We supply gripper tooling to injection moulding shops, whose setters change grippers on take-out robots several times a shift and do their own repairs. We need a small hand-operated tool changer: one half stays on the robot, the other on each gripper.

1. Volume is 1,000 sets a year, at a middle price. The maker is a machining shop with lathes and mills. There is no budget for moulds or dies.
2. Payload is 5 kg, with its centre of mass up to 50 mm from the joint. The joint must also hold a 200 N straight pull with all air lines on. It must not work loose or rattle while the robot moves.
3. Four separate lines, vacuum to 6 bar, must connect as the halves join. Hoses use M5 fittings and need a fixing point on the robot half.
4. One gloved person couples it without tools, with at most 60 N on the handle. It must go together one way only.
5. No knock or vibration may open it. Opening takes two separate deliberate movements. It must carry our 4 mm round magnetic switch, which confirms locking to the robot.
6. Any tool half fits any robot half. A tool put back on the same robot returns within 0.1 mm on the centre line.
7. Coupled length is at most 32 mm, and the round bodies are at most 60 mm across. Nothing may reach beyond 70 mm from the centre line. Both halves together weigh under 200 g.
8. Wrist plates and grippers have three equally spaced screws on a 40 mm circle: M4, or M5 from behind on the wrist. Some grippers use four M3 screws on 33 x 15 mm instead. Each has a 4 mm centre dowel, 6 mm proud, and a second one on the circle, 3 mm proud, 30 degrees from a screw.
9. It must survive 250 N on the handle at either end of its travel, and a 100 N knock on anything that sticks out.
10. Joint seals are changed on the robot, everything else at a bench with hexagon keys.

---

**What the joint has to resist**

The payload gives 5 × 9.81 × 0.05 = 2.45 Nm at the joint. Air adds to that. If each line crosses in a 10 mm socket, 6 bar pushes the halves apart with 4 × 78.5 × 0.6 = 188 N. With the 200 N pull, the lock must carry 388 N.

The 40 mm screw circle settles much of the layout. Countersunk heads in 8 mm seats fill the ring from 16 to 24 mm radius, so a 50 mm body is enough and I don't need the 60 mm allowed.

**Who gets the middle**

A central ball lock is the obvious candidate. It takes the centre, so the air sockets must go out between the screws at about 20 mm radius. One pressurised socket there tips the joint with 47 N × 20 mm = 0.94 Nm. On a 12 mm square around the axis the figure is 0.40 Nm. The ball lock also needs separate pins against rotation. A dovetail slide would drag the air seals sideways at every change.

I put the air in the middle and the lock in the screw ring. Three headed pins on the tool half pass through keyholes in a turning plate and enter reamed bores in the robot body. A 20 degree turn moves each head 7 mm along its slot. The same pins carry shear and torque.

Evenly spaced pins would couple three ways, so I set them at 0, 117 and 243 degrees. A tool offered 120 degrees out misses by up to 6 degrees, or 2 mm at the pins. The pins stand 9.6 mm out of the tool face and the air spigots reach only 6.3 mm past that plane, so steel meets the plate before any spigot is touched.

**Taking out the play without matching the halves**

Flat slots would leave a rattle. A rigid wedge of 1 in 25 removes it, but a height error of 0.05 mm then moves the locked position by 1.25 mm, or 3.6 degrees. A latch notch in a fixed place can't accept that from every tool.

So the clamp force comes from a spring. The floor of the tool plate's recess seats on a centre disc bolted to the body. As the plate turns, its ramps climb the pin heads and lift it 0.08 mm off the body. That squeezes a disc spring between the plate and the disc's flange. The ramp ends in a flat land, so the plate has no tendency to unwind.

I size the spring for about 300 N open and 390 N locked. The seat's edge is at 15.1 mm radius, so the joint stays shut up to 390 × 15.1 = 5.9 Nm without air. With all four lines at 6 bar it holds (390 − 188) × 15.1 = 3.05 Nm. Beyond that, the plate moves another 0.03 mm and bears solidly on the flange.

For the handle I take friction of 0.1 with grease. The pins need 390 × 20 × (0.04 + 0.1) = 1.1 Nm and the spring about 0.55 Nm more. At 38.5 mm that is about 43 N. Dry ramps would take far more, so grease is part of the design.

**The pieces in the load path**

The lock plate is 2.8 mm stainless 420, laser cut, milled, hardened and ground. Pin heads slide on it under load, and aluminium would score. The pins are 42CrMo4, turned, hardened and ground. Their 7.45 mm heads run in 7.5 mm bores. Pin seats and pin bores are each placed within a zone of 0.02 mm. With the pins centred in their seats by a nest, this play of 0.05 mm covers that.

Each pin foot sits in an 8 mm seat with 1 mm or less of tool plate outside it. A press fit would keep that wall in tension, so the foot slips in and an M4 screw clamps it. At 2 Nm the screw gives about 2 / (0.2 × 0.004) = 2,500 N, against 130 N of clamp load per pin.

The body, tool plate and disc are 7075-T6. At 1,000 sets and with no dies, they are machined from bar. The body and tool plate are hard anodised.

**Air across the joint**

Four acetal spigots screw into the disc. Each carries a 7.5 x 1.5 O-ring on a 7.6 mm root, squeezed by (1.5 − 1.2) / 1.5 = 20% in its socket. A second ring seals the shank in the body. The narrowest drilling is 2.5 mm, in the tool plate. It dips by 10 degrees to enter the socket beyond the O-ring, because a level one at port height would open onto the ring. M5 ports sit on flats around both rims, and an M4 hole in the body's rim takes a hose bracket.

**The second movement**

A ball detent would give way to a hard enough knock on the handle. I use a radial latch block on a shoulder screw. Its 2 mm pin rides on the plate's rim until the plate is fully turned, then drops 3 mm into a notch. To open, the setter pulls the block and then swings the lever.

The pin has 0.7 mm of play each way in the notch, about 1.7 degrees. The flat land starts near 13 degrees, so full clamp force remains.

The block has a slot for the 4 mm switch, and a ring magnet stays on the fixed screw. The switch therefore sees the 3 mm drop, which can't happen with the plate half turned. Its cable needs slack for 4 mm of travel.

With 250 N on the knob, the moment is 9.6 Nm. At the end stop, a 2.5 mm dowel takes 520 N, or 106 MPa in shear. If the lever is forced against the latch, the latch pin takes about 410 N. Centred 1.5 mm from the nose, that bends it to about 780 MPa, which a hardened dowel carries. The guide pin below it takes about 550 N, or 176 MPa in shear.

A 100 N knock on the end of the pulled block bends the 5 mm shoulder with 3.6 Nm, about 300 MPa. That is safe for a class 12.9 screw. The shoulder enters the body by 4.5 mm so that the bore's wall backs it.

**Putting it together**

The stop pin and root O-rings go into the body. The lever, with its two-part knob, is greased and laid on, followed by the clamp spring. The disc, already carrying its spigots, goes in from the front, and four M3 screws pull it down from the rear. The latch block, its spring, a brass spacer and the magnet are all held by the one shoulder screw. On the tool half, a nest holds the pin heads in their pattern while their screws are tightened.

The nose O-rings roll off by hand with the robot half in place. A broken spigot means taking that half to the bench, because the disc screws and the spigots' key sockets face the rear.

**Check against the brief**

- Volume and tooling: met, with no moulds or dies. Price: not costed; quotes must settle it before release, also for the laser cutting, hardening, grinding and anodising that lathes and mills can't do.
- Payload at rest: met with the payload straight out on the centre line, 2.45 Nm against 3.05 Nm with full air. That is with the spring at 390 N. At its soft limit of 350 N the need is missed by a hair: (350 − 188.5) × 15.1 = 2.44 Nm. Narrowly missed with full air when the payload hangs down 50 mm to one side, because its 49 N also pulls: (390 − 188 − 49) × 15.1 = 2.3 Nm.
- No looseness in motion: missed. With four lines at 6 bar, the seat starts to open at 0.95 to 1.2 g in total, depending on where the payload lies. The tool then tilts by roughly 0.1 degree until the flange bears. Without air the limit is 1.8 to 2.4 g. This and both misses at rest need a stronger clamp spring: 188 + 49 + 2.45 / 0.0151 = 399 N at its soft limit, plus 211 N for each g above rest. The buyer must give the robot's peak acceleration; the handle force rises too and may call for a longer lever, within the 70 mm reach, and the 250 N loads on the stop and latch pins must then be worked out again.
- Pull of 200 N with air: met. The 388 N goes through the flange into four M3 screws, at about 19 MPa each.
- Four lines and hose fixing: met, with fittings up to 9 mm across beside the latch. Leakage is to be tested.
- Handle force: 43 N calculated against 60 N with the present spring, to be tested. A spring for 2 g in total would take 43 × (399 + 211) / 350 = 75 N on this lever. One-way coupling: met. Grip in gloves, on a 16.5 mm knob and a 12 mm wide latch: to be tested.
- Two movements to open: met. Opening by knock or vibration: to be tested, since a 5 N spring keeps the latch in. Switch fit: met; its switching point is to be tested. It shows that the plate is locked, not that a tool is there, so the buyer must say whether the robot needs a second signal for that.
- Return within 0.1 mm: met, 0.074 mm at the loosest limits of pin and bore.
- Interchange: to be tested on mixed halves.
- Several changes a shift: not shown. The clamp spring's fatigue must be worked out at its final force, and the wear of ramps, pin heads and seals tested.
- Length 27.5 mm, bodies 50 mm, furthest reach 61 mm with the latch pulled: met.
- Mass: estimated at 145 to 165 g, so met.
- Wrist and gripper patterns: met. Countersunk M4 heads must be 7.5 mm across, and stock ones of that size take a cross-head driver. Each set must therefore come with six hexagon-socket screws, ISO 10642 M4, their heads turned down to 7.5 mm; they aren't in the model yet. They sit at least 1 mm below the face.
- Handle abuse: met at the end stops. Forced against the latch, the two dowels load the shoulder screw with 410 + 550 = 960 N at the body's rim, so that case is to be tested. Knock: the screw holds, but the edge of its seat in the aluminium may bruise; to be tested. At their tips, 100 N bends the lever's 10 mm waist to about 130 MPa and a locking pin's neck to about 80 MPa, which hardened steel carries. A spigot's 6 mm neck sees 100 × 6.5 / 19.9 = 33 MPa, about half of acetal's yield, but it lies beside a thread, so a sharp blow there is to be tested.
- Service: met for the joint seals and for what screws hold, the mounting screws included. Missed for a new locking pin, which needs the nest as well as a key. The knob and the dowels are replaced with the piece that carries them. The brief allows only hexagon keys, so the buyer must say whether a supplied nest, which the model below doesn't have, will do for the pins.

Three cautions go into the instructions. Nothing stops a setter from unlocking under pressure, so the air must be vented first. Seal friction won't reliably hold a 49 N tool, so a hand must support it. The latch can be let go after the lever's first few degrees, and the pin heads stay caught almost to the end of its swing, so that hand is free in time. But 188 N can throw the tool off, so the latch switch also vents all four lines. Each line gets a spring-return 3/2 valve on the robot, suited to vacuum and 6 bar, which opens the changer's side to the air when the switch's signal goes. That can also let go of a part, so the gripper must be empty first. A broken switch cable or a power cut does the same while the robot moves, so the robot's guard must be able to stop a thrown part. The venting must be tested against a fast swing of the lever before release. The model below doesn't have the stronger spring or the valves yet, and these too must be settled before its release.

design.py (build123d, millimetres) builds the pieces and their assembly, and ends with product, the parts list, where each made piece names the folder of its shop programs. Its other words: bodies: what moves as one, the first standing still; joins: how the copies of a body hold; joints: a tree, each at 0 in the pose drawn; after: joints that move first; holds_by: the pair that keeps a setting, or hand, or load; loose: taken away before the rest moves; flexible: thin and springy; stops: copies that meet at the end of a range; springs: their two ends; order: each copy with the way it comes from, and how far; show: about six seconds of the product at work; stands: false if it is held, hung or bolted down; mounted: what a wall, door or bench holds; part_of: the larger machine; carries: the load of its use; yearly: how many are made in a year; spec: the ratings, loads, sizes and flows of such a product; turn: leaves its place by turning; tools: tool points with their payload; tolerances: datums, sizes and fits that matter, by piece.

FILE: design.py
"""Manual twist-lock tool changer, 50 mm, for 5 kg: four air channels and a spring-loaded safety latch."""

from math import cos, degrees, pi, radians, sin, tan

from build123d import *


# Both halves. Angles run anticlockwise from the key pin, seen on the coupling face.
OUTER_D = 50
OUTER_R = OUTER_D / 2
EDGE = 0.3
BOLT_R = 20
PIN_ANGLES = (0, 117, 243)  # uneven, so that the halves mate one way only
MOUNT_ANGLES = (60, 180, 300)
MOUNT_BORE_D = 8  # ends in a 90 degree seat for a countersunk head of 7.5, DIN 965 M4
CENTRE_D = 4  # for a 4 mm centring dowel, ISO 2338
CLOCK_DEPTH = 4  # a second such dowel on the bolt circle, opposite the wide flat, clocks each rear face
AIR_PITCH = 12
PORT_ANGLES = (40, 140, 220, 320)
PORT_FLAT_R = 24.4
SIDE_FLAT_R, TOOL_FLAT_ANGLE = 22.5, 90  # the wide flats lie in one plane when the halves are coupled
BODY_FLAT_ANGLE = 360 - TOOL_FLAT_ANGLE
PORT_THREAD_DEPTH = 6  # M5 x 0.8 pneumatic ports; beside the latch there is room for a fitting 9 across
PORT_DRILL_DEPTH = 7.5
SINK = 0.2
M3, M4, M5, M7 = 3, 4, 5, 7
PITCH = {M3: 0.5, M4: 0.7, M5: 0.8, M7: 0.75}
TAP_DRILL = {M3: 2.5, M4: 3.3, M5: 4.2, M7: 6.25}
CLEARANCE = {M3: 3.4, M4: 4.5}
HEAD_BORE = {M3: 6, M4: 7.5}
REAM_STOCK, REAM_RUN_OUT = 0.2, 0.7
CAP_HEAD = {M3: (5.5, 2.5), M4: (7, 3)}  # ISO 4762: head diameter and key

# Robot body
BODY_H = 15
BODY_PORT_Z = 7.8
BODY_PASSAGE = (3, 15.4, 3)  # diameter, length and dip: it opens into the well under the spigot's end
RELIEF_D, RELIEF_DEPTH = 30, 2.5  # the rear bears on its bolt ring only
BODY_MOUNT_DEPTH = 1.5
PIN_BORE_D = 7.5
HUB_D, HUB_SEAT_DEPTH = 26, 3.2
HUB_Z = BODY_H - HUB_SEAT_DEPTH
GLAND_D, GLAND_DEPTH = 8.4, 2
WELL_D, WELL_Z = 6.1, 5
DISC_SCREW_R, DISC_SCREW_Z, DISC_SCREW_L = 10, 6.3, 10
CLIP_ANGLE = 97
CLIP_Z, CLIP_SINK_D = 9.5, 5
CLIP_THREAD_DEPTH, CLIP_DRILL_DEPTH = 4.5, 6

# Lock plate
PLATE_T = 2.8
FACE_Z = BODY_H + PLATE_T
LOCK_TURN = 20
ENTRY_D, SLOT_W, SLOT_SWEEP = 8, 5.9, LOCK_TURN + 1
ACCESS_D = 8.5
# Way from the middle of each slot, and depth: a steep part draws the tool in, then 1 in 25 lifts the plate onto a flat land
RAMP, RAMP_W = ((-3, 0.5), (-1.2, 0.5), (0.3, 0.12), (3.3, 0)), 8.2
STOP_R, STOP_ANGLE, STOP_SLOT_W = 18.5, 79, 3
STOP_PIN_D, STOP_PIN_PROUD, STOP_PIN_DOME = 2.5, 2.3, 1.1
STOP_PIN_L, STOP_HOLE_D = 8, STOP_PIN_D - 0.02
STOP_PLAY = degrees((STOP_SLOT_W - STOP_PIN_D) / 2 / STOP_R)
STOP_SLOT_FROM, STOP_SLOT_SWEEP = STOP_ANGLE + STOP_PLAY, LOCK_TURN - 2 * STOP_PLAY
NOTCH_W, NOTCH_DEPTH, NOTCH_CORNER = 3.4, 3.3, 0.5
LEVER_ANGLE, LEVER_R, LEVER_BLEND = 190, 38.5, 6.5
LEVER_HOLE_D = 8.1

CLAMP_LIFT = 0.08  # of the locked plate off the body: the reserve for tolerances and wear
OVERLOAD_GAP = 0.03  # a load that overcomes the spring brings the plate this much further, against the flange
PLATE_TRAVEL = CLAMP_LIFT + OVERLOAD_GAP
CLAMP_D, CLAMP_BORE, CLAMP_T, CLAMP_FREE = 29.3, 26.4, 0.7, 1.03  # 300 N open, 390 N locked; free height within 0.02
CLAMP_SEAT_D, CLAMP_SEAT_DEPTH = CLAMP_D + 0.5, 0.75  # guide clearance of DIN 2093: the spring widens as it flattens

# Knob
KNOB_D, KNOB_H, KNOB_ROUND = 16.5, 3.4, 1.7
DISH_D, DISH_DEPTH = 12.5, 0.6
BOSS_D, BOSS_H = 8, 2.6  # the lower half reaches into the lever
PEG_HOLE_D, PEG_HOLE_DEPTH, PEG_L = 4.5, 4, 4
PEG_BARB_D, PEG_BARB_L, UNDERCUT_D, UNDERCUT_W = 4.72, 1, 4.9, 1.3
PLASTIC_PRESS = 0.06

# Centre disc
DISC_D, DISC_FLANGE = 30.8, 1.4
JOURNAL_PLAY = 0.06
JOURNAL_H = HUB_SEAT_DEPTH + PLATE_T + PLATE_TRAVEL
DISC_H = JOURNAL_H + DISC_FLANGE
SEAT_Z = HUB_Z + DISC_H
SPIGOT_SEAT_DEPTH = 2
DISC_THREAD_DEPTH, DISC_DRILL_DEPTH = 5.3, 6.1

# Air spigot
SPIGOT_D, SPIGOT_H, SPIGOT_ROUND = 9.7, 5, 1.2
AIR_D, AIR_FLARE = 3, 1.2
NOSE_RING_D, NOSE_CORD = 7.5, 1.5
GROOVE_Z, GROOVE_W = 0.9, 2.1
GROOVE_D = 7.6  # the greased ring sits in its socket with 20% of squeeze
PILOT_D, PILOT_L, THREAD_RELIEF = M7 - 0.03, 1.5, 1.6  # a pilot, a relief and an M7 x 0.75 thread hold it in the disc
SHANK_D, SHANK_LEAD, SHANK_TIP_D, ROOT_CORD = 6, 0.5, 5.4, 1.5
SHANK_L = DISC_H + GLAND_DEPTH + EDGE + SHANK_LEAD  # the shanks reach into their wells and clock the disc
SPIGOT_KEY, SPIGOT_KEY_DEPTH = 3.05, 3  # socket in the shank's end for a 3 mm hexagon key

# Latch. The block's x runs outward from its nose, on the axis of the shoulder screw.
LATCH_ANGLE, LATCH_Z = 20, 8.8
LATCH_STROKE = 3
LATCH_PULL = 1
LATCH_R = OUTER_R + LATCH_STROKE
BLOCK_L, BLOCK_W, BLOCK_H, BLOCK_TOP = 32, 12, 17.5, 9.7
BLOCK_BOTTOM = BLOCK_TOP - BLOCK_H
BLOCK_HEEL, BLOCK_EDGE = 2.3, 0.25
NOSE_L, NOSE_W, NOSE_BLEND = 10, 8, 2
NOSE_DROP, LATCH_PIN_Z = 0.4, 7.4
SENSOR_D, SENSOR_MOUTH, SENSOR_Z, SENSOR_FROM = 4.2, 3.6, 7.5, 9.5  # C-slot for a 4 mm round cylinder switch
SENSOR_FLOOR, SENSOR_ROUND = 5.6, 1.5
GRIP_FIRST, GRIP_PITCH, GRIP_COUNT, GRIP_W, GRIP_L, GRIP_DEPTH = 18.7, 3.5, 4, 1.5, 11.3, 0.25
LABEL_X, LABEL_Z, LABEL_L, LABEL_W = 20.5, -4.4, 18, 4
CUP_D = 9.5
SPRING_BORE_D, SPRING_SEAT_X = 8, 13.5  # up to the spring's seat the block runs on the greased shoulder
DOWEL_D, GUIDE_PIN_Z = 2, -5.5
LATCH_PIN_L, GUIDE_PIN_L = 8, 12
DOWEL_HOLE_D = DOWEL_D + 0.03  # with room for retaining compound
DOWEL_GRIP = LATCH_PIN_L - LATCH_STROKE
GUIDE_HOLE_D, GUIDE_HOLE_DEPTH = 2.2, 8
SHOULDER_D, SHOULDER_PLAY = 5, 0.04  # the shoulder is ground to f9, as on ISO 7379 screws
SHOULDER_L, SHOULDER_THREAD_L = 30, 6
SHOULDER_BORE_D, SHOULDER_DEPTH = SHOULDER_D, 4.5  # a slip fit in the body, whose wall backs the shoulder in a hard knock
SHOULDER_SEAT_R = OUTER_R - SHOULDER_DEPTH
SHOULDER_HEAD_D, SHOULDER_HEAD_H, SHOULDER_KEY = 9, 4, 3
LATCH_THREAD_DEPTH, LATCH_DRILL_DEPTH = 7.2, 8.3  # below the shoulder's seat
RING_D, RING_BORE, MAGNET_T, SPACER_T = 9, 5.1, 2, 1
HEAD_X = SHOULDER_SEAT_R + SHOULDER_L - LATCH_R
SPACER_X = HEAD_X - MAGNET_T - SPACER_T
CUP_X = SPACER_X - LATCH_PULL
SPRING_D, SPRING_WIRE, SPRING_COILS, SPRING_FREE = 7.4, 0.6, 4, 14  # 5.3 N locked, 9.5 N pulled
SPRING_L = SPACER_X - SPRING_SEAT_X

# Tool plate
TOOL_H, TOOL_PORT_Z = 9.5, 5
TOOL_PASSAGE = (2.5, 12.2, 10)  # dips to the socket's floor, so that it opens beyond the O-ring
RECESS_D, RECESS_DEPTH = 31.2, 1.3
TOOL_FACE_Z = SEAT_Z - RECESS_DEPTH  # coupled, the face round the recess stands clear of the lock plate
SOCKET_D, SOCKET_DEPTH, SOCKET_MOUTH, SOCKET_FLANK = 10, 6.1, 0.35, 30
TOOL_MOUNT_DEPTH = 1.8
TOOL_GRID = (33, 15)  # four M3 threads

# Locking pin, from the tool plate's face
PIN_H, PIN_TIP_D, PIN_TAPER = 9.6, 5.5, 2.5
PIN_HEAD_D = PIN_BORE_D - 0.05
PIN_NECK_D, PIN_HEEL = 5.5, 0.1
PIN_NECK_H = TOOL_FACE_Z - BODY_H - CLAMP_LIFT  # the heads of a seated tool stand proud of the body by the lift
PIN_SEAT_D = 8
# The foot slips into its bored seat without straining the thin wall at the rim, and its screw clamps it on the floor
PIN_SEAT_DEPTH, PIN_FOOT_D = 3.5, PIN_SEAT_D - 0.02
PIN_WAIST = [(PIN_FOOT_D / 2, -EDGE), (PIN_FOOT_D / 2 - EDGE, 0), (PIN_NECK_D / 2, 0), (PIN_NECK_D / 2, PIN_NECK_H),
             (PIN_HEAD_D / 2 - PIN_HEEL, PIN_NECK_H), (PIN_HEAD_D / 2, PIN_NECK_H + EDGE)]
PIN_SCREW_Z, PIN_SCREW_L = 4.5, 12

ROBOT_TURN = -60
TOOL_AT, TOOL_TURN = (48.6, 40.2), 8.6

ON_BASE = (Align.CENTER, Align.CENTER, Align.MIN)
FROM_TOP = (Align.CENTER, Align.CENTER, Align.MAX)


def polar(r, angle):
    return r * cos(radians(angle)), r * sin(radians(angle))


PINS = [polar(BOLT_R, a) for a in PIN_ANGLES]
RAMP_ANGLES = [a + LOCK_TURN / 2 for a in PIN_ANGLES]
MOUNTS = [polar(BOLT_R, a) for a in MOUNT_ANGLES]
QUADRANTS = ((1, 1), (-1, 1), (-1, -1), (1, -1))
AIR = [(i * AIR_PITCH / 2, j * AIR_PITCH / 2) for i, j in QUADRANTS]
GRID = [(i * TOOL_GRID[0] / 2, j * TOOL_GRID[1] / 2) for i, j in QUADRANTS]
DISC_SCREWS = [polar(DISC_SCREW_R, a) for a in range(0, 360, 90)]
GRIPS = [GRIP_FIRST + k * GRIP_PITCH for k in range(GRIP_COUNT)]
STOP_AT = polar(STOP_R, STOP_ANGLE)
KNOB_AT = polar(LEVER_R, LEVER_ANGLE)


def above(points, z):
    """Places on a face that looks up."""
    return [Location((x, y, z)) for x, y in points]


def below(points, z=0):
    """Places on a face that looks down."""
    return [Location((x, y, z), (180, 0, 0)) for x, y in points]


def radial(angle, r, z):
    """A place on the rim that looks outward."""
    return Plane((*polar(r, angle), z), x_dir=(0, 0, 1), z_dir=(*polar(1, angle), 0)).location


def hole(d, depth, mouth=0.0, point=180, flank=45):
    """What a drill takes out below z = 0, with a lead-in at the mouth and the drill's point."""
    r = d / 2
    tip = r * tan(radians(90 - point / 2))
    lead_in = [(r, -mouth / tan(radians(flank))), (r + mouth, 0)] if mouth else [(r, 0)]
    with BuildPart(mode=Mode.PRIVATE) as cutter:
        with BuildSketch(Plane.XZ):
            Polygon((0, 0), (0, -depth - tip), (r, -depth), *lead_in, align=None)
        revolve(axis=Axis.Z)
    return cutter.part


def holes(places, *cutters):
    return [place * cutter for place in places for cutter in cutters]


def dowel_holes(places, d, depth):
    """Blind reamed holes."""
    return holes(places, hole(d, depth, SINK), hole(round(d - REAM_STOCK, 1), depth + REAM_RUN_OUT, point=140))


def mounting_holes(z, depth, d, mouth=0.0):
    """Through holes under sunk seats for countersunk heads."""
    return holes(above(MOUNTS, z), hole(MOUNT_BORE_D, depth, mouth, point=90), hole(d, z))


def clock_at(side_angle):
    return polar(BOLT_R, side_angle + 180)


def flats(side_angle):
    """Angle and distance of each flat on a half's rim."""
    return [*((angle, PORT_FLAT_R) for angle in PORT_ANGLES), (side_angle, SIDE_FLAT_R)]


def rim_outline(side_angle):
    """The round outline of a half, with a flat for the fitting at each port."""
    with BuildSketch(mode=Mode.PRIVATE) as outline:
        Circle(OUTER_R)
        for angle, r in flats(side_angle):
            with Locations(Location(polar(r, angle), angle)):
                Rectangle(OUTER_R, OUTER_D, align=(Align.MIN, Align.CENTER), mode=Mode.SUBTRACT)
    return outline.sketch


def passage_start(angle, z, dip):
    """Where the passage drill enters a port. It crosses the port's axis at the middle of the thread, and so leaves that whole."""
    return radial(angle, PORT_FLAT_R, z + PORT_THREAD_DEPTH / 2 * tan(radians(dip))) * Rot(0, dip, 0)


def air_ports(z, passage_d, length, dip):
    return [*holes([radial(a, PORT_FLAT_R, z) for a in PORT_ANGLES],
                   hole(M5, PORT_THREAD_DEPTH, SINK), hole(TAP_DRILL[M5], PORT_DRILL_DEPTH, point=118)),
            *holes([passage_start(a, z, dip) for a in PORT_ANGLES], hole(passage_d, length, point=118))]


def make_robot_body():
    with BuildPart() as body:
        extrude(rim_outline(BODY_FLAT_ANGLE), BODY_H)
        chamfer(body.faces().sort_by(Axis.Z)[0].edges() + body.faces().sort_by(Axis.Z)[-1].edges(), EDGE)
        # Seat of the centre disc, centring hole and pin bores
        add(holes(above([(0, 0)], BODY_H), hole(HUB_D, HUB_SEAT_DEPTH, EDGE), hole(CENTRE_D, BODY_H)), mode=Mode.SUBTRACT)
        add(holes(above(PINS, BODY_H), hole(PIN_BORE_D, BODY_H, EDGE)), mode=Mode.SUBTRACT)
        # Mounting holes: M5 from the rear, or M4 passed from the front
        add(mounting_holes(BODY_H, BODY_MOUNT_DEPTH, M5, SINK), mode=Mode.SUBTRACT)
        # Air channels: a gland and a well under each spigot
        add(holes(above(AIR, HUB_Z), hole(GLAND_D, GLAND_DEPTH, SINK), hole(WELL_D, HUB_Z - WELL_Z, point=140)), mode=Mode.SUBTRACT)
        add(air_ports(BODY_PORT_Z, *BODY_PASSAGE), mode=Mode.SUBTRACT)
        # Clocking hole, relief and disc screws in the rear
        add(dowel_holes(below([clock_at(BODY_FLAT_ANGLE)]), CENTRE_D, CLOCK_DEPTH), mode=Mode.SUBTRACT)
        add(holes(below([(0, 0)]), hole(RELIEF_D, RELIEF_DEPTH)), mode=Mode.SUBTRACT)
        add(holes(below(DISC_SCREWS), hole(HEAD_BORE[M3], DISC_SCREW_Z), hole(CLEARANCE[M3], HUB_Z)), mode=Mode.SUBTRACT)
        # Stop pin
        add(dowel_holes(above([STOP_AT], BODY_H), STOP_HOLE_D, STOP_PIN_L - STOP_PIN_PROUD), mode=Mode.SUBTRACT)
        # Bore and thread of the shoulder screw, and the guide pin's hole
        add(holes([radial(LATCH_ANGLE, OUTER_R, LATCH_Z)], hole(SHOULDER_BORE_D, SHOULDER_DEPTH, EDGE)), mode=Mode.SUBTRACT)
        add(holes([radial(LATCH_ANGLE, SHOULDER_SEAT_R, LATCH_Z)], hole(M4, LATCH_THREAD_DEPTH),
                  hole(TAP_DRILL[M4], LATCH_DRILL_DEPTH, point=140)), mode=Mode.SUBTRACT)
        add(holes([radial(LATCH_ANGLE, OUTER_R, LATCH_Z + GUIDE_PIN_Z)],
                  hole(GUIDE_HOLE_D, GUIDE_HOLE_DEPTH, EDGE, point=140)), mode=Mode.SUBTRACT)
        # Bracket hole
        add(holes([radial(CLIP_ANGLE, OUTER_R, CLIP_Z)], hole(M4, CLIP_THREAD_DEPTH, (CLIP_SINK_D - M4) / 2),
                  hole(TAP_DRILL[M4], CLIP_DRILL_DEPTH, point=118)), mode=Mode.SUBTRACT)
    return body.part


def lock_plate_outline():
    """Ring and lever."""
    with BuildSketch(mode=Mode.PRIVATE) as outline:
        Circle(OUTER_R)
        with Locations(KNOB_AT):
            Circle(KNOB_D / 2)
        # Each blend touches both the ring and the lever's round end
        to_ring, to_end = OUTER_R + LEVER_BLEND, KNOB_D / 2 + LEVER_BLEND
        along = (to_ring ** 2 - to_end ** 2 + LEVER_R ** 2) / (2 * LEVER_R)
        across = (to_ring ** 2 - along ** 2) ** 0.5
        with Locations(Rot(0, 0, LEVER_ANGLE)):
            Polygon((0, 0), (along, -across), (LEVER_R, 0), (along, across), align=None)
            with Locations((along, across), (along, -across)):
                Circle(LEVER_BLEND, mode=Mode.SUBTRACT)
    return outline.sketch


def notch_outline():
    with BuildSketch(mode=Mode.PRIVATE) as notch:
        with PolarLocations(OUTER_R, 1, LATCH_ANGLE + LOCK_TURN):
            RectangleRounded(2 * NOTCH_DEPTH, NOTCH_W, NOTCH_CORNER)
    return notch.sketch


def make_lock_plate():
    with BuildPart() as plate:
        extrude(lock_plate_outline(), PLATE_T)
        chamfer(plate.edges().filter_by(GeomType.CIRCLE), EDGE)
        extrude(notch_outline(), PLATE_T, mode=Mode.SUBTRACT)
        with BuildSketch():
            Circle(HUB_D / 2)
            with Locations(*MOUNTS):
                Circle(ACCESS_D / 2)
            with Locations(*PINS):
                Circle(ENTRY_D / 2)
            with Locations(KNOB_AT):
                Circle(LEVER_HOLE_D / 2)
            with BuildLine(mode=Mode.PRIVATE):
                keyways = [CenterArc((0, 0), BOLT_R, angle, SLOT_SWEEP) for angle in PIN_ANGLES]
                stop_way = CenterArc((0, 0), STOP_R, STOP_SLOT_FROM, STOP_SLOT_SWEEP)
            for way in keyways:
                SlotArc(way, SLOT_W)
            SlotArc(stop_way, STOP_SLOT_W)
        extrude(amount=PLATE_T, mode=Mode.SUBTRACT)
        # Seat of the clamp spring, and lead-in for the journal
        add(holes(above([(0, 0)], PLATE_T), hole(CLAMP_SEAT_D, CLAMP_SEAT_DEPTH)), mode=Mode.SUBTRACT)
        add(holes(above([(0, 0)], PLATE_T - CLAMP_SEAT_DEPTH), hole(HUB_D, PLATE_T, EDGE)), mode=Mode.SUBTRACT)
        # Draw-in ramps on the side that the pin heads bear on
        for angle in RAMP_ANGLES:
            with BuildSketch(Plane((*polar(BOLT_R, angle), 0), x_dir=(*polar(1, angle + 90), 0), z_dir=(*polar(1, angle), 0))):
                Polygon((RAMP[0][0], 0), *reversed(RAMP), align=None)
            extrude(amount=RAMP_W / 2, both=True, mode=Mode.SUBTRACT)
    return plate.part


def make_clamp_spring():
    """A disc spring at its free height; fitted, it is pressed flatter."""
    cone = CLAMP_FREE - CLAMP_T
    with BuildPart() as spring:
        with BuildSketch(Plane.XZ):
            Polygon((CLAMP_BORE / 2, cone), (CLAMP_D / 2, 0), (CLAMP_D / 2, CLAMP_T), (CLAMP_BORE / 2, CLAMP_FREE), align=None)
        revolve(axis=Axis.Z)
    return spring.part


def make_centre_disc():
    with BuildPart() as disc:
        Cylinder((HUB_D - JOURNAL_PLAY) / 2, JOURNAL_H, align=ON_BASE)
        with Locations((0, 0, JOURNAL_H)):
            Cylinder(DISC_D / 2, DISC_FLANGE, align=ON_BASE)
        rims = disc.edges().filter_by(GeomType.CIRCLE).sort_by(Axis.Z)
        chamfer([rims[0], rims[-1]], EDGE)
        add(holes(above([(0, 0)], DISC_H), hole(CENTRE_D, DISC_H, SINK)), mode=Mode.SUBTRACT)
        # Seats and threads of the spigots, and blind threads in the rear
        add(holes(above(AIR, DISC_H), hole(M7, DISC_H, EDGE)), mode=Mode.SUBTRACT)
        add(holes(below(DISC_SCREWS), hole(M3, DISC_THREAD_DEPTH), hole(TAP_DRILL[M3], DISC_DRILL_DEPTH, point=140)), mode=Mode.SUBTRACT)
    return disc.part


def make_air_spigot():
    shank_r, thread_r, thread_top = SHANK_D / 2, M7 / 2, -PILOT_L - THREAD_RELIEF
    with BuildPart() as spigot:
        with BuildSketch(Plane.XZ) as section:
            Polygon((AIR_D / 2, -SHANK_L), (SHANK_TIP_D / 2, -SHANK_L), (shank_r, SHANK_LEAD - SHANK_L), (shank_r, -DISC_H),
                    (thread_r, thread_r - shank_r - DISC_H), (thread_r, thread_top), (shank_r, thread_top),
                    (shank_r, -PILOT_L), (PILOT_D / 2, -PILOT_L), (PILOT_D / 2, 0),
                    (SPIGOT_D / 2, 0), (SPIGOT_D / 2, SPIGOT_H), (AIR_D / 2, SPIGOT_H), align=None)
            fillet(section.vertices().group_by(Axis.Y)[-1].sort_by(Axis.X)[-1], SPIGOT_ROUND)
            fillet(section.vertices().group_by(Axis.Y)[-1].sort_by(Axis.X)[0], AIR_FLARE)
            with Locations((GROOVE_D / 2, GROOVE_Z)):
                Rectangle(SPIGOT_D, GROOVE_W, align=Align.MIN, mode=Mode.SUBTRACT)
        revolve(axis=Axis.Z)
        with BuildSketch(Plane.XY.offset(-SHANK_L)):
            RegularPolygon(SPIGOT_KEY / 2, 6, major_radius=False)
        extrude(amount=SPIGOT_KEY_DEPTH, mode=Mode.SUBTRACT)
    return spigot.part


def knob_section():
    """Half the section of a dished button."""
    with BuildSketch(Plane.XZ, mode=Mode.PRIVATE) as section:
        with BuildLine():
            Polyline((0, KNOB_H - DISH_DEPTH), (0, 0), (KNOB_D / 2, 0), (KNOB_D / 2, KNOB_H), (DISH_D / 2, KNOB_H))
            TangentArc((0, KNOB_H - DISH_DEPTH), (DISH_D / 2, KNOB_H), tangent=(1, 0))
        make_face()
        fillet(section.vertices().group_by(Axis.X)[-1].sort_by(Axis.Y)[-1], KNOB_ROUND)
    return section.sketch


def make_upper_knob():
    with BuildPart() as knob:
        revolve(knob_section(), Axis.Z)
        Cylinder((PEG_HOLE_D + PLASTIC_PRESS) / 2, PEG_L, align=FROM_TOP)
        with Locations((0, 0, -PEG_L)):
            Cylinder(PEG_BARB_D / 2, PEG_BARB_L, align=ON_BASE)
        chamfer(knob.edges().sort_by(Axis.Z)[0], EDGE)
    return knob.part


def make_lower_knob():
    with BuildPart() as knob:
        revolve(knob_section(), Axis.Z)
        Cylinder(BOSS_D / 2, BOSS_H, align=FROM_TOP)
        chamfer(knob.edges().sort_by(Axis.Z)[0], EDGE)
        add(holes(below([(0, 0)], -BOSS_H), hole(PEG_HOLE_D, PEG_HOLE_DEPTH, EDGE)), mode=Mode.SUBTRACT)
        with Locations((0, 0, PEG_HOLE_DEPTH - BOSS_H)):
            Cylinder(UNDERCUT_D / 2, UNDERCUT_W, align=FROM_TOP, mode=Mode.SUBTRACT)
    return knob.part


def block_plan():
    """The latch block from above: a narrow nose, blended into the grip."""
    with BuildSketch(mode=Mode.PRIVATE) as plan:
        Rectangle(BLOCK_L, BLOCK_W, align=(Align.MIN, Align.CENTER))
        with Locations((0, (NOSE_W + BLOCK_W) / 2), (0, -(NOSE_W + BLOCK_W) / 2)):
            RectangleRounded(2 * NOSE_L, BLOCK_W, NOSE_BLEND, mode=Mode.SUBTRACT)
        ends = plan.vertices().group_by(Axis.X)
        chamfer(ends[0] + ends[-1], BLOCK_EDGE)
    return plan.sketch


def make_latch_block():
    with BuildPart() as block:
        with Locations((0, 0, BLOCK_BOTTOM)):
            Box(BLOCK_L, BLOCK_W, BLOCK_H, align=(Align.MIN, Align.CENTER, Align.MIN))
        chamfer(block.edges().group_by(Axis.Z)[-1], BLOCK_EDGE)
        extrude(block_plan(), BLOCK_H, both=True, mode=Mode.INTERSECT)
        # The nose slopes away from the tool half, and the heel is chamfered
        with BuildSketch(Plane.XZ):
            Polygon((0, BLOCK_TOP - NOSE_DROP), (NOSE_L, BLOCK_TOP), (0, BLOCK_TOP), align=None)
            Polygon((BLOCK_L - BLOCK_HEEL, BLOCK_BOTTOM), (BLOCK_L, BLOCK_BOTTOM), (BLOCK_L, BLOCK_BOTTOM + BLOCK_HEEL), align=None)
        extrude(amount=BLOCK_W, both=True, mode=Mode.SUBTRACT)
        # Stepped bore for screw head, spring and shoulder
        add(holes([radial(0, BLOCK_L, 0)], hole(CUP_D, BLOCK_L - CUP_X, SINK), hole(SPRING_BORE_D, BLOCK_L - SPRING_SEAT_X)), mode=Mode.SUBTRACT)
        add(holes([radial(180, 0, 0)], hole(SHOULDER_D, BLOCK_L, EDGE)), mode=Mode.SUBTRACT)
        # Sensor slot
        add(holes([radial(0, BLOCK_L, SENSOR_Z)], hole(SENSOR_D, BLOCK_L - SENSOR_FROM, point=140)), mode=Mode.SUBTRACT)
        with BuildPart(mode=Mode.SUBTRACT) as mouth:
            with BuildSketch(Plane.XY.offset(SENSOR_FLOOR)):
                SlotCenterPoint((BLOCK_L, 0), (SENSOR_FROM, 0), SENSOR_MOUTH)
            extrude(amount=BLOCK_H)
            fillet(mouth.edges().group_by(Axis.Z)[0], SENSOR_ROUND)
        # Dowel holes in the nose
        add(dowel_holes([radial(180, 0, z) for z in (LATCH_PIN_Z, GUIDE_PIN_Z)], DOWEL_HOLE_D, DOWEL_GRIP), mode=Mode.SUBTRACT)
        # Grip grooves on both sides, and the label pocket on one
        for side in (1, -1):
            with BuildSketch(Plane.XZ.offset(-side * BLOCK_W / 2)):
                with Locations(*[(x, BLOCK_TOP) for x in GRIPS]):
                    SlotOverall(2 * GRIP_L, GRIP_W, rotation=90)
                if side > 0:
                    with Locations((LABEL_X, LABEL_Z)):
                        SlotOverall(LABEL_L, LABEL_W)
            extrude(amount=side * GRIP_DEPTH, mode=Mode.SUBTRACT)
    return block.part


def make_tool_plate():
    with BuildPart() as plate:
        extrude(rim_outline(TOOL_FLAT_ANGLE), TOOL_H)
        chamfer(plate.faces().sort_by(Axis.Z)[0].edges() + plate.faces().sort_by(Axis.Z)[-1].edges(), EDGE)
        add(holes(above([(0, 0)], TOOL_H), hole(RECESS_D, RECESS_DEPTH)), mode=Mode.SUBTRACT)
        add(holes(above([(0, 0)], TOOL_H - RECESS_DEPTH), hole(CENTRE_D, TOOL_H, SINK)), mode=Mode.SUBTRACT)
        add(holes(above(AIR, TOOL_H - RECESS_DEPTH), hole(SOCKET_D, SOCKET_DEPTH, SOCKET_MOUTH, flank=SOCKET_FLANK)), mode=Mode.SUBTRACT)
        add(air_ports(TOOL_PORT_Z, *TOOL_PASSAGE), mode=Mode.SUBTRACT)
        # Two ways to fasten a gripper: three M4 screws passed from the front, or four M3 threads
        add(mounting_holes(TOOL_H, TOOL_MOUNT_DEPTH, CLEARANCE[M4]), mode=Mode.SUBTRACT)
        add(holes(above(GRID, TOOL_H), hole(M3, TOOL_H, SINK)), mode=Mode.SUBTRACT)
        # Clocking hole in the rear
        add(dowel_holes(below([clock_at(TOOL_FLAT_ANGLE)]), CENTRE_D, CLOCK_DEPTH), mode=Mode.SUBTRACT)
        # Pin seats; their screws come from the rear
        add(holes(above(PINS, TOOL_H), hole(PIN_SEAT_D, PIN_SEAT_DEPTH, SINK)), mode=Mode.SUBTRACT)
        add(holes(below(PINS), hole(HEAD_BORE[M4], PIN_SCREW_Z), hole(CLEARANCE[M4], TOOL_H)), mode=Mode.SUBTRACT)
    return plate.part


def make_locking_pin():
    with BuildPart() as pin:
        with BuildSketch(Plane.XZ):
            Polygon((0, -PIN_SEAT_DEPTH), (PIN_FOOT_D / 2 - EDGE, -PIN_SEAT_DEPTH), (PIN_FOOT_D / 2, EDGE - PIN_SEAT_DEPTH), *PIN_WAIST,
                    (PIN_HEAD_D / 2, PIN_H - PIN_TAPER), (PIN_TIP_D / 2, PIN_H), (0, PIN_H), align=None)
        revolve(axis=Axis.Z)
        add(holes(above([(0, 0)], PIN_H), hole(M4, PIN_H + PIN_SEAT_DEPTH, EDGE)), mode=Mode.SUBTRACT)
    return pin.part


def make_ring(outer, bore, height):
    with BuildPart() as ring:
        with BuildSketch():
            Circle(outer / 2)
            Circle(bore / 2, mode=Mode.SUBTRACT)
        extrude(amount=height)
    return ring.part


def make_spacer():
    return make_ring(RING_D, RING_BORE, SPACER_T)


def make_ring_magnet():
    return make_ring(RING_D, RING_BORE, MAGNET_T)


def make_latch_spring():
    return make_ring(SPRING_D, SPRING_D - 2 * SPRING_WIRE, SPRING_L)


def make_o_ring(bore, cord):
    with BuildPart() as ring:
        Torus((bore + cord) / 2, cord / 2)
    return ring.part


def make_dowel(d, length):
    with BuildPart() as dowel:
        Cylinder(d / 2, length, align=ON_BASE)
        fillet(dowel.edges().filter_by(GeomType.CIRCLE), d / 6)
    return dowel.part


def make_stop_pin():
    with BuildPart() as pin:
        Cylinder(STOP_PIN_D / 2, STOP_PIN_L, align=ON_BASE)
        fillet(pin.edges().sort_by(Axis.Z)[-1], STOP_PIN_DOME)
        chamfer(pin.edges().sort_by(Axis.Z)[0], EDGE)
    return pin.part


def make_cap_screw(d, length):
    head_d, key = CAP_HEAD[d]
    with BuildPart() as screw:
        Cylinder(head_d / 2, d, align=ON_BASE)
        Cylinder(d / 2, length, align=FROM_TOP)
        rims = screw.edges().filter_by(GeomType.CIRCLE).sort_by(Axis.Z)
        chamfer([rims[0], rims[-1]], EDGE)
        with BuildSketch(Plane.XY.offset(d)):
            RegularPolygon(key / 2, 6, major_radius=False)
        extrude(amount=-d / 2, mode=Mode.SUBTRACT)
    return screw.part


def make_shoulder_screw():
    with BuildPart() as screw:
        Cylinder(SHOULDER_HEAD_D / 2, SHOULDER_HEAD_H, align=ON_BASE)
        Cylinder((SHOULDER_D - SHOULDER_PLAY) / 2, SHOULDER_L, align=FROM_TOP)
        Cylinder(M4 / 2, SHOULDER_L + SHOULDER_THREAD_L, align=FROM_TOP)
        rims = screw.edges().filter_by(GeomType.CIRCLE).sort_by(Axis.Z)
        chamfer([rims[0], rims[-1]], EDGE)
        with BuildSketch(Plane.XY.offset(SHOULDER_HEAD_H)):
            RegularPolygon(SHOULDER_KEY / 2, 6, major_radius=False)
        extrude(amount=-SHOULDER_HEAD_H / 2, mode=Mode.SUBTRACT)
    return screw.part


ROBOT = Location((0, 0, 0), (0, 0, ROBOT_TURN))
TOOL = Location((*TOOL_AT, 0), (0, 0, TOOL_TURN))
LATCH = ROBOT * Rot(0, 0, LATCH_ANGLE) * Pos(LATCH_R, 0, LATCH_Z)
CLAMP_Z = FACE_Z - CLAMP_SEAT_DEPTH


def on_latch(x, z=0):
    """A place in the latch block, with its own z pointing outward."""
    return LATCH * Location((x, 0, z), (0, 90, 0))

if __name__ == "__main__":
    spigot, locking_pin = make_air_spigot(), make_locking_pin()
    nose_ring, root_ring = make_o_ring(NOSE_RING_D, NOSE_CORD), make_o_ring(SHANK_D, ROOT_CORD)
    disc_screw, pin_screw = make_cap_screw(M3, DISC_SCREW_L), make_cap_screw(M4, PIN_SCREW_L)
    assembly = Compound(children=[
        ROBOT * make_robot_body(),  # Robot body-1
        ROBOT * Pos(*STOP_AT, BODY_H + STOP_PIN_PROUD - STOP_PIN_L) * make_stop_pin(),  # Stop pin-1
        ROBOT * Pos(0, 0, BODY_H) * make_lock_plate(),  # Lock plate-1
        ROBOT * Pos(*KNOB_AT, FACE_Z) * make_upper_knob(),  # Upper knob-1
        ROBOT * Location((*KNOB_AT, BODY_H), (180, 0, 0)) * make_lower_knob(),  # Lower knob-1
        ROBOT * Pos(0, 0, CLAMP_Z) * make_clamp_spring(),  # Clamp spring-1
        ROBOT * Pos(0, 0, HUB_Z) * make_centre_disc(),  # Centre disc-1
        *[ROBOT * place * disc_screw for place in below(DISC_SCREWS, DISC_SCREW_Z)],  # Disc screw
        *[ROBOT * place * spigot for place in above(AIR, SEAT_Z)],  # Air spigot
        *[ROBOT * place * nose_ring for place in above(AIR, SEAT_Z + GROOVE_Z + GROOVE_W / 2)],  # Nose O-ring
        *[ROBOT * place * root_ring for place in above(AIR, HUB_Z - GLAND_DEPTH + ROOT_CORD / 2)],  # Root O-ring
        LATCH * make_latch_block(),  # Latch block-1
        on_latch(DOWEL_GRIP - LATCH_PIN_L, LATCH_PIN_Z) * make_dowel(DOWEL_D, LATCH_PIN_L),  # Latch pin-1
        on_latch(DOWEL_GRIP - GUIDE_PIN_L, GUIDE_PIN_Z) * make_dowel(DOWEL_D, GUIDE_PIN_L),  # Guide pin-1
        on_latch(SPRING_SEAT_X) * make_latch_spring(),  # Latch spring-1
        on_latch(SPACER_X) * make_spacer(),  # Spacer-1
        on_latch(HEAD_X - MAGNET_T) * make_ring_magnet(),  # Ring magnet-1
        on_latch(HEAD_X) * make_shoulder_screw(),  # Shoulder screw-1
        TOOL * make_tool_plate(),  # Tool plate-1
        *[TOOL * place * locking_pin for place in above(PINS, TOOL_H)],  # Locking pin
        *[TOOL * place * pin_screw for place in below(PINS, PIN_SCREW_Z)],  # Pin screw
    ])


def copies(name, places):
    return [f"{name}-{k + 1}" for k in range(len(places))]


def spot(place):
    return list(place.position)


def spigot_thread(male, at, low, high):
    return {"male": male, "d": M7, "pitch": PITCH[M7], "from": [*at, low], "to": [*at, high]}


def hard_dowel(d, length, end=""):
    return {"bought": f"hardened dowel pin ISO 8734 {d} m6 x {length}{end}", "material": "bearing steel 100Cr6", "finish": "steel"}


def bores(points, z, d, size, **more):
    """Tolerances of a pattern of like bores."""
    return [{"at": [x, y, z], "d": d, "size": size, **more} for x, y in points]


UP, DOWN = [0, 0, 1], [0, 0, -1]
OUTWARD, INWARD = ([*polar(way, ROBOT_TURN + LATCH_ANGLE), 0] for way in (1, -1))
TOOL_HALF = ["Tool plate-1", *copies("Locking pin", PINS), *copies("Pin screw", PINS)]

ARC_R, ARC_RISE = 130, 0.6
ARC_AXIS = Vector(polar(1, (ROBOT_TURN + TOOL_TURN) / 2))
TO_PIVOT = ARC_AXIS.cross(Vector(UP)) * ARC_R
ARC_PIVOT = Vector(*TOOL_AT, (TOOL_FACE_Z + TOOL_H) / 2 + ARC_RISE) + TO_PIVOT
CARRY = -(Vector(*TOOL_AT, 2 * ARC_RISE) + TO_PIVOT * 2)
CLEAR_TURN = degrees(2 * PIN_H / ARC_R)
COUPLED = {"insert.slide": CARRY.length, "insert.turn": 180}
LOCKED = {"lock.turn": LOCK_TURN, "lock.slide": -CLAMP_LIFT}

PAYLOAD_KG, RATED_PULL, RATED_BAR = 5, 200, 6
HAND_FORCE, KNOCK = 250, 100
AIR_THRUST = round(len(AIR) * pi / 4 * SOCKET_D ** 2 * RATED_BAR / 10)

# Any tool half locks on any robot half: plus or minus on the faces that set the clamp, and position zones of pins and air ways
TURNED_STEP, MILLED_STEP, GROUND_STEP, SEAT_STEP = 0.01, 0.011, 0.004, 0.015
PIN_ZONE, AIR_ZONE = 0.02, 0.03
JOURNAL_R = (HUB_D - JOURNAL_PLAY) / 2

ANODISED, BLUE = "#9a9479 anodised aluminium", "#0a48d0 plastic"

product = {
    "name": "Manual twist-lock tool changer, 50 mm",
    "yearly": 1000,
    "pieces": {
        "Robot body": {"folder": "robot_body", "material": "aluminium 7075-T6", "finish": ANODISED},
        "Lock plate": {"folder": "lock_plate", "material": "stainless steel 420", "finish": "stainless steel"},
        "Centre disc": {"folder": "centre_disc", "material": "aluminium 7075-T6", "finish": "aluminium",
                        "threads": [spigot_thread(False, at, 0, DISC_H - SPIGOT_SEAT_DEPTH) for at in AIR]},
        "Clamp spring": {"folder": "clamp_spring", "material": "alloy steel 42CrMo4", "finish": "blackened steel", "flexible": True},
        "Air spigot": {"folder": "air_spigot", "material": "acetal (POM)", "finish": BLUE,
                       "threads": [spigot_thread(True, (0, 0), -DISC_H, -PILOT_L - THREAD_RELIEF)]},
        "Upper knob": {"folder": "upper_knob", "material": "acetal (POM)", "finish": BLUE},
        "Lower knob": {"folder": "lower_knob", "material": "acetal (POM)", "finish": BLUE},
        "Latch block": {"folder": "latch_block", "material": "aluminium 7075-T6", "finish": ANODISED},
        "Latch spring": {"folder": "latch_spring", "material": "spring steel", "finish": "zinc steel"},
        "Spacer": {"folder": "spacer", "material": "brass C360", "finish": "brass"},
        "Tool plate": {"folder": "tool_plate", "material": "aluminium 7075-T6", "finish": ANODISED},
        "Locking pin": {"folder": "locking_pin", "material": "alloy steel 42CrMo4", "finish": "nickel"},
        "Stop pin": hard_dowel(STOP_PIN_D, STOP_PIN_L, ", one end domed"),
        "Latch pin": hard_dowel(DOWEL_D, LATCH_PIN_L),
        "Guide pin": hard_dowel(DOWEL_D, GUIDE_PIN_L),
        "Disc screw": {"bought": f"ISO4762 M3x{DISC_SCREW_L}"},
        "Pin screw": {"bought": f"ISO4762 M4x{PIN_SCREW_L}", "finish": "stainless steel"},
        "Nose O-ring": {"bought": f"ORING {NOSE_RING_D}x{NOSE_CORD}", "material": "rubber NBR"},
        "Root O-ring": {"bought": f"ORING {SHANK_D}x{ROOT_CORD}", "material": "rubber NBR"},
        "Ring magnet": {"bought": f"ring magnet NdFeB N35 {RING_D} x {RING_BORE} x {MAGNET_T}", "finish": "nickel", "grams": 0.7},
        "Shoulder screw": {"bought": f"socket shoulder screw {SHOULDER_D} f9 x {SHOULDER_L}, M4 x {SHOULDER_THREAD_L}, class 12.9, black oxide",
                           "material": "alloy steel 42CrMo4", "finish": "blackened steel", "grams": 7,
                           "threads": [{"male": True, "d": M4, "pitch": PITCH[M4], "from": [0, 0, -SHOULDER_L],
                                        "to": [0, 0, -SHOULDER_L - SHOULDER_THREAD_L]}]},
    },
    "bodies": {
        "robot half": ["Robot body-1"],
        "lock plate": ["Lock plate-1", "Upper knob-1", "Lower knob-1"],
        "latch block": ["Latch block-1", "Latch pin-1", "Guide pin-1"],
        "tool half": TOOL_HALF,
    },
    # All eight screws also take removable threadlocker
    "joins": [
        ["Stop pin-1", "Robot body-1", "press"],
        ["Upper knob-1", "Lower knob-1", "press"],
        ["Upper knob-1", "Lower knob-1", "snap"],
        ["Latch pin-1", "Latch block-1", "glue"],  # retaining compound: the nose's wall is too thin for a press fit
        ["Guide pin-1", "Latch block-1", "glue"],
    ],
    "joints": [
        {"name": "lock", "type": "turn-slide", "on": "robot half", "moves": "lock plate", "at": [0, 0, BODY_H + PLATE_T / 2],
         "axis": DOWN, "range": {"turn": [0, LOCK_TURN], "slide": [-PLATE_TRAVEL, 0]}, "after": {"lock.slide": -CLAMP_LIFT},
         "holds_by": ["Latch pin-1", "Lock plate-1"]},
        {"name": "latch", "type": "slide", "on": "robot half", "moves": "latch block", "at": spot(LATCH), "axis": OUTWARD,
         "range": [-LATCH_STROKE, LATCH_PULL], "after": LOCKED},
        # No slide or pivot exists here: the tool half is free until its pins enter their bores
        {"name": "insert", "type": "turn-slide", "on": "robot half", "moves": "tool half", "at": ARC_PIVOT,
         "axis": CARRY.normalized(), "about": ARC_AXIS, "range": {"slide": [0, CARRY.length], "turn": [0, 180]}, "loose": True},
    ],
    "stops": [
        {"joint": "lock.turn", "at": 0, "between": ["Lock plate-1", "Stop pin-1"]},
        {"joint": "lock.turn", "at": LOCK_TURN, "between": ["Lock plate-1", "Stop pin-1"]},
        {"joint": "lock.slide", "at": 0, "between": ["Lock plate-1", "Robot body-1"]},
        {"joint": "lock.slide", "at": -PLATE_TRAVEL, "between": ["Lock plate-1", "Centre disc-1"]},
        {"joint": "latch", "at": -LATCH_STROKE, "between": ["Latch block-1", "Robot body-1"]},
        {"joint": "latch", "at": LATCH_PULL, "between": ["Latch block-1", "Spacer-1"]},
    ],
    "springs": [{"copy": "Latch spring-1", "from": ["latch block", spot(on_latch(SPRING_SEAT_X))],
                 "to": ["robot half", spot(on_latch(SPACER_X))]},
                {"copy": "Clamp spring-1", "from": ["lock plate", [0, 0, CLAMP_Z]], "to": ["robot half", [0, 0, HUB_Z + JOURNAL_H]]}],
    # MoS2 grease goes on the lock plate's rear, ramps, bore, spring seat and rim, on the pin heads, the shoulder and the guide pin,
    # and silicone grease on the O-rings. The shoulder screw is tightened to 1 N m, the pin screws to 2, the spigots to 0.2
    "order": [
        {"put": ["Robot body-1"]},
        {"put": ["Stop pin-1"], "from": UP, "travel": 15},
        {"put": copies("Root O-ring", AIR), "from": UP, "travel": 15},
        {"group": "lever", "steps": [
            {"put": ["Lock plate-1"]},
            {"put": ["Lower knob-1"], "from": DOWN, "travel": 10},
            {"put": ["Upper knob-1"], "from": UP, "travel": 15}]},
        {"put": ["@lever"], "from": UP, "travel": 20},
        {"put": ["Clamp spring-1"], "from": UP, "travel": 15},
        {"group": "hub", "steps": [
            {"put": ["Centre disc-1"]},
            {"put": copies("Air spigot", AIR), "from": UP, "travel": 20},
            {"put": copies("Nose O-ring", AIR), "from": UP, "travel": 15}]},
        {"put": ["@hub"], "from": UP, "travel": 25},
        {"put": copies("Disc screw", DISC_SCREWS), "from": DOWN, "travel": 25},
        {"group": "latch", "steps": [
            {"put": ["Latch block-1"]},
            {"put": ["Latch pin-1", "Guide pin-1"], "from": INWARD, "travel": 15}]},
        {"put": ["@latch"], "from": OUTWARD, "travel": 20},
        {"put": ["Latch spring-1"], "from": OUTWARD, "travel": 30},
        {"put": ["Spacer-1"], "from": OUTWARD, "travel": 25},
        {"put": ["Ring magnet-1"], "from": OUTWARD, "travel": 25},
        {"put": ["Shoulder screw-1"], "from": OUTWARD, "travel": 50},
        # A nest grips the pin heads in their pattern while their screws are tightened
        {"group": "tool half", "steps": [
            {"put": ["Tool plate-1"]},
            {"put": copies("Locking pin", PINS), "from": UP, "travel": 15},
            {"put": copies("Pin screw", PINS), "from": DOWN, "travel": 25}]},
        {"put": ["@tool half"], "from": UP, "travel": 30},
    ],
    "show": [
        {"move": {"insert.turn": CLEAR_TURN}, "seconds": 0.3},
        {"move": {**COUPLED, "insert.turn": 180 - CLEAR_TURN}, "seconds": 1.3},
        {"move": COUPLED, "seconds": 0.8},
        {"move": {**LOCKED, "lock.turn": LOCK_TURN / 2}, "seconds": 0.4, "steady": True},
        {"move": LOCKED, "seconds": 0.4, "steady": True},
        {"move": {"latch": -LATCH_STROKE}, "seconds": 0.2},
        {"move": {"latch": -LATCH_STROKE}, "seconds": 0.6},
        {"move": {"latch": LATCH_PULL}, "seconds": 0.5},
        {"move": {"lock.turn": LOCK_TURN / 2}, "seconds": 0.3, "steady": True},
        {"move": {"lock.turn": 0, "lock.slide": 0}, "seconds": 0.3, "steady": True},
        {"move": {"insert.turn": 180 - CLEAR_TURN, "latch": 0}, "seconds": 0.6},
        {"move": {"insert.slide": 0, "insert.turn": CLEAR_TURN}, "seconds": 1.1},
        {"move": {"insert.turn": 0}, "seconds": 0.3},
    ],
    "tools": [{"on": "Robot body-1", "at": [0, 0, TOOL_FACE_Z + TOOL_H], "payload_kg": PAYLOAD_KG}],
    "tolerances": {
        "Robot body": {"datums": [[0, -BOLT_R, BODY_H], [HUB_D / 2, 0, HUB_Z + 1], [BOLT_R, PIN_BORE_D / 2, BODY_H / 2]], "features": [
            {"at": [0, CENTRE_D, HUB_Z], "place": SEAT_STEP},
            *bores(PINS, BODY_H / 2, PIN_BORE_D, "H7", position=PIN_ZONE),
            *bores(AIR, HUB_Z - 1, GLAND_D, "H8", position=AIR_ZONE, ra=0.8),
            {"at": [*polar(SHOULDER_SEAT_R + 1, LATCH_ANGLE), LATCH_Z], "d": SHOULDER_BORE_D, "size": "H8"}]},
        "Centre disc": {"datums": [[JOURNAL_R + 1, 0, JOURNAL_H], [JOURNAL_R, 0, JOURNAL_H / 2]], "features": [
            {"at": [0, CENTRE_D, 0], "place": TURNED_STEP},
            {"at": [0, CENTRE_D, DISC_H], "place": TURNED_STEP},
            *bores(AIR, DISC_H - 1, M7, "H7", position=AIR_ZONE)]},
        "Lock plate": {"datums": [[*polar(OUTER_R, LEVER_ANGLE), 0], [HUB_D / 2, 0, 1]], "features": [
            {"at": [*polar(OUTER_R, LEVER_ANGLE), PLATE_T], "place": GROUND_STEP},
            {"at": [CLAMP_D / 2 - 1, 0, PLATE_T - CLAMP_SEAT_DEPTH], "place": SEAT_STEP}]},
        "Clamp spring": {"features": [
            {"at": [CLAMP_D / 2, 0, CLAMP_T / 2], "size": "h12"},
            {"at": [CLAMP_BORE / 2, 0, CLAMP_FREE - CLAMP_T / 2], "size": "H12"}]},
        "Air spigot": {"features": [
            {"at": [GROOVE_D / 2, 0, GROOVE_Z + GROOVE_W / 2], "size": "js9", "ra": 1.6},
            {"at": [SHANK_D / 2, 0, -DISC_H - 1], "size": "js9", "ra": 1.6}]},
        "Tool plate": {"datums": [[0, AIR_PITCH, TOOL_H - RECESS_DEPTH], *([x, y, TOOL_H - 1] for x, y in PINS[:2])], "features": [
            *({"at": [x + PIN_SEAT_D / 2 - 1, y, TOOL_H - PIN_SEAT_DEPTH], "place": MILLED_STEP} for x, y in PINS),
            *bores(PINS, TOOL_H - 1, PIN_SEAT_D, "H7", position=PIN_ZONE),
            *bores(AIR, TOOL_PORT_Z, SOCKET_D, "H8", position=AIR_ZONE, ra=0.8)]},
        "Locking pin": {"datums": [[PIN_FOOT_D / 2 - 1, 0, -PIN_SEAT_DEPTH], [PIN_FOOT_D / 2, 0, -1]], "features": [
            {"at": [(PIN_NECK_D + PIN_HEAD_D) / 4, 0, PIN_NECK_H], "place": GROUND_STEP},
            {"at": [PIN_HEAD_D / 2, 0, PIN_H / 2], "size": "h6"}]},
    },
    "part_of": "robot arm",
    "stands": False,
    "mounted": ["Robot body-1"],
    "carries": [{"on": ["Lock plate-1"], "newtons": RATED_PULL + AIR_THRUST, "way": UP}],
    "spec": {
        "grams": 145,
        "mates": [["Robot body-1", f"PCD {2 * BOLT_R}"], ["Tool plate-1", f"PCD {2 * BOLT_R}"],
                  ["Robot body-1", "M5"], ["Tool plate-1", "M5"], ["Tool plate-1", "M3"]],
        "loads": [{"joint": "lock.turn", "newtons": HAND_FORCE},
                  {"on": "Latch block-1", "newtons": KNOCK, "way": DOWN, "at": spot(on_latch(GRIPS[1]))},
                  {"in": "Robot body-1", "bar": RATED_BAR}, {"in": "Tool plate-1", "bar": RATED_BAR}],
        # Coupled, each channel runs on through its socket to the tool plate's rim; these flows end at the spigots
        "flows": [{"of": "air", "bar": RATED_BAR, "bore": 2.5, "in": spot(ROBOT * radial(angle, PORT_FLAT_R - 1, BODY_PORT_Z)),
                   "out": spot(ROBOT * Pos(*at, SEAT_Z + SPIGOT_H - 2))} for angle, at in zip(PORT_ANGLES, AIR)],
    },
}
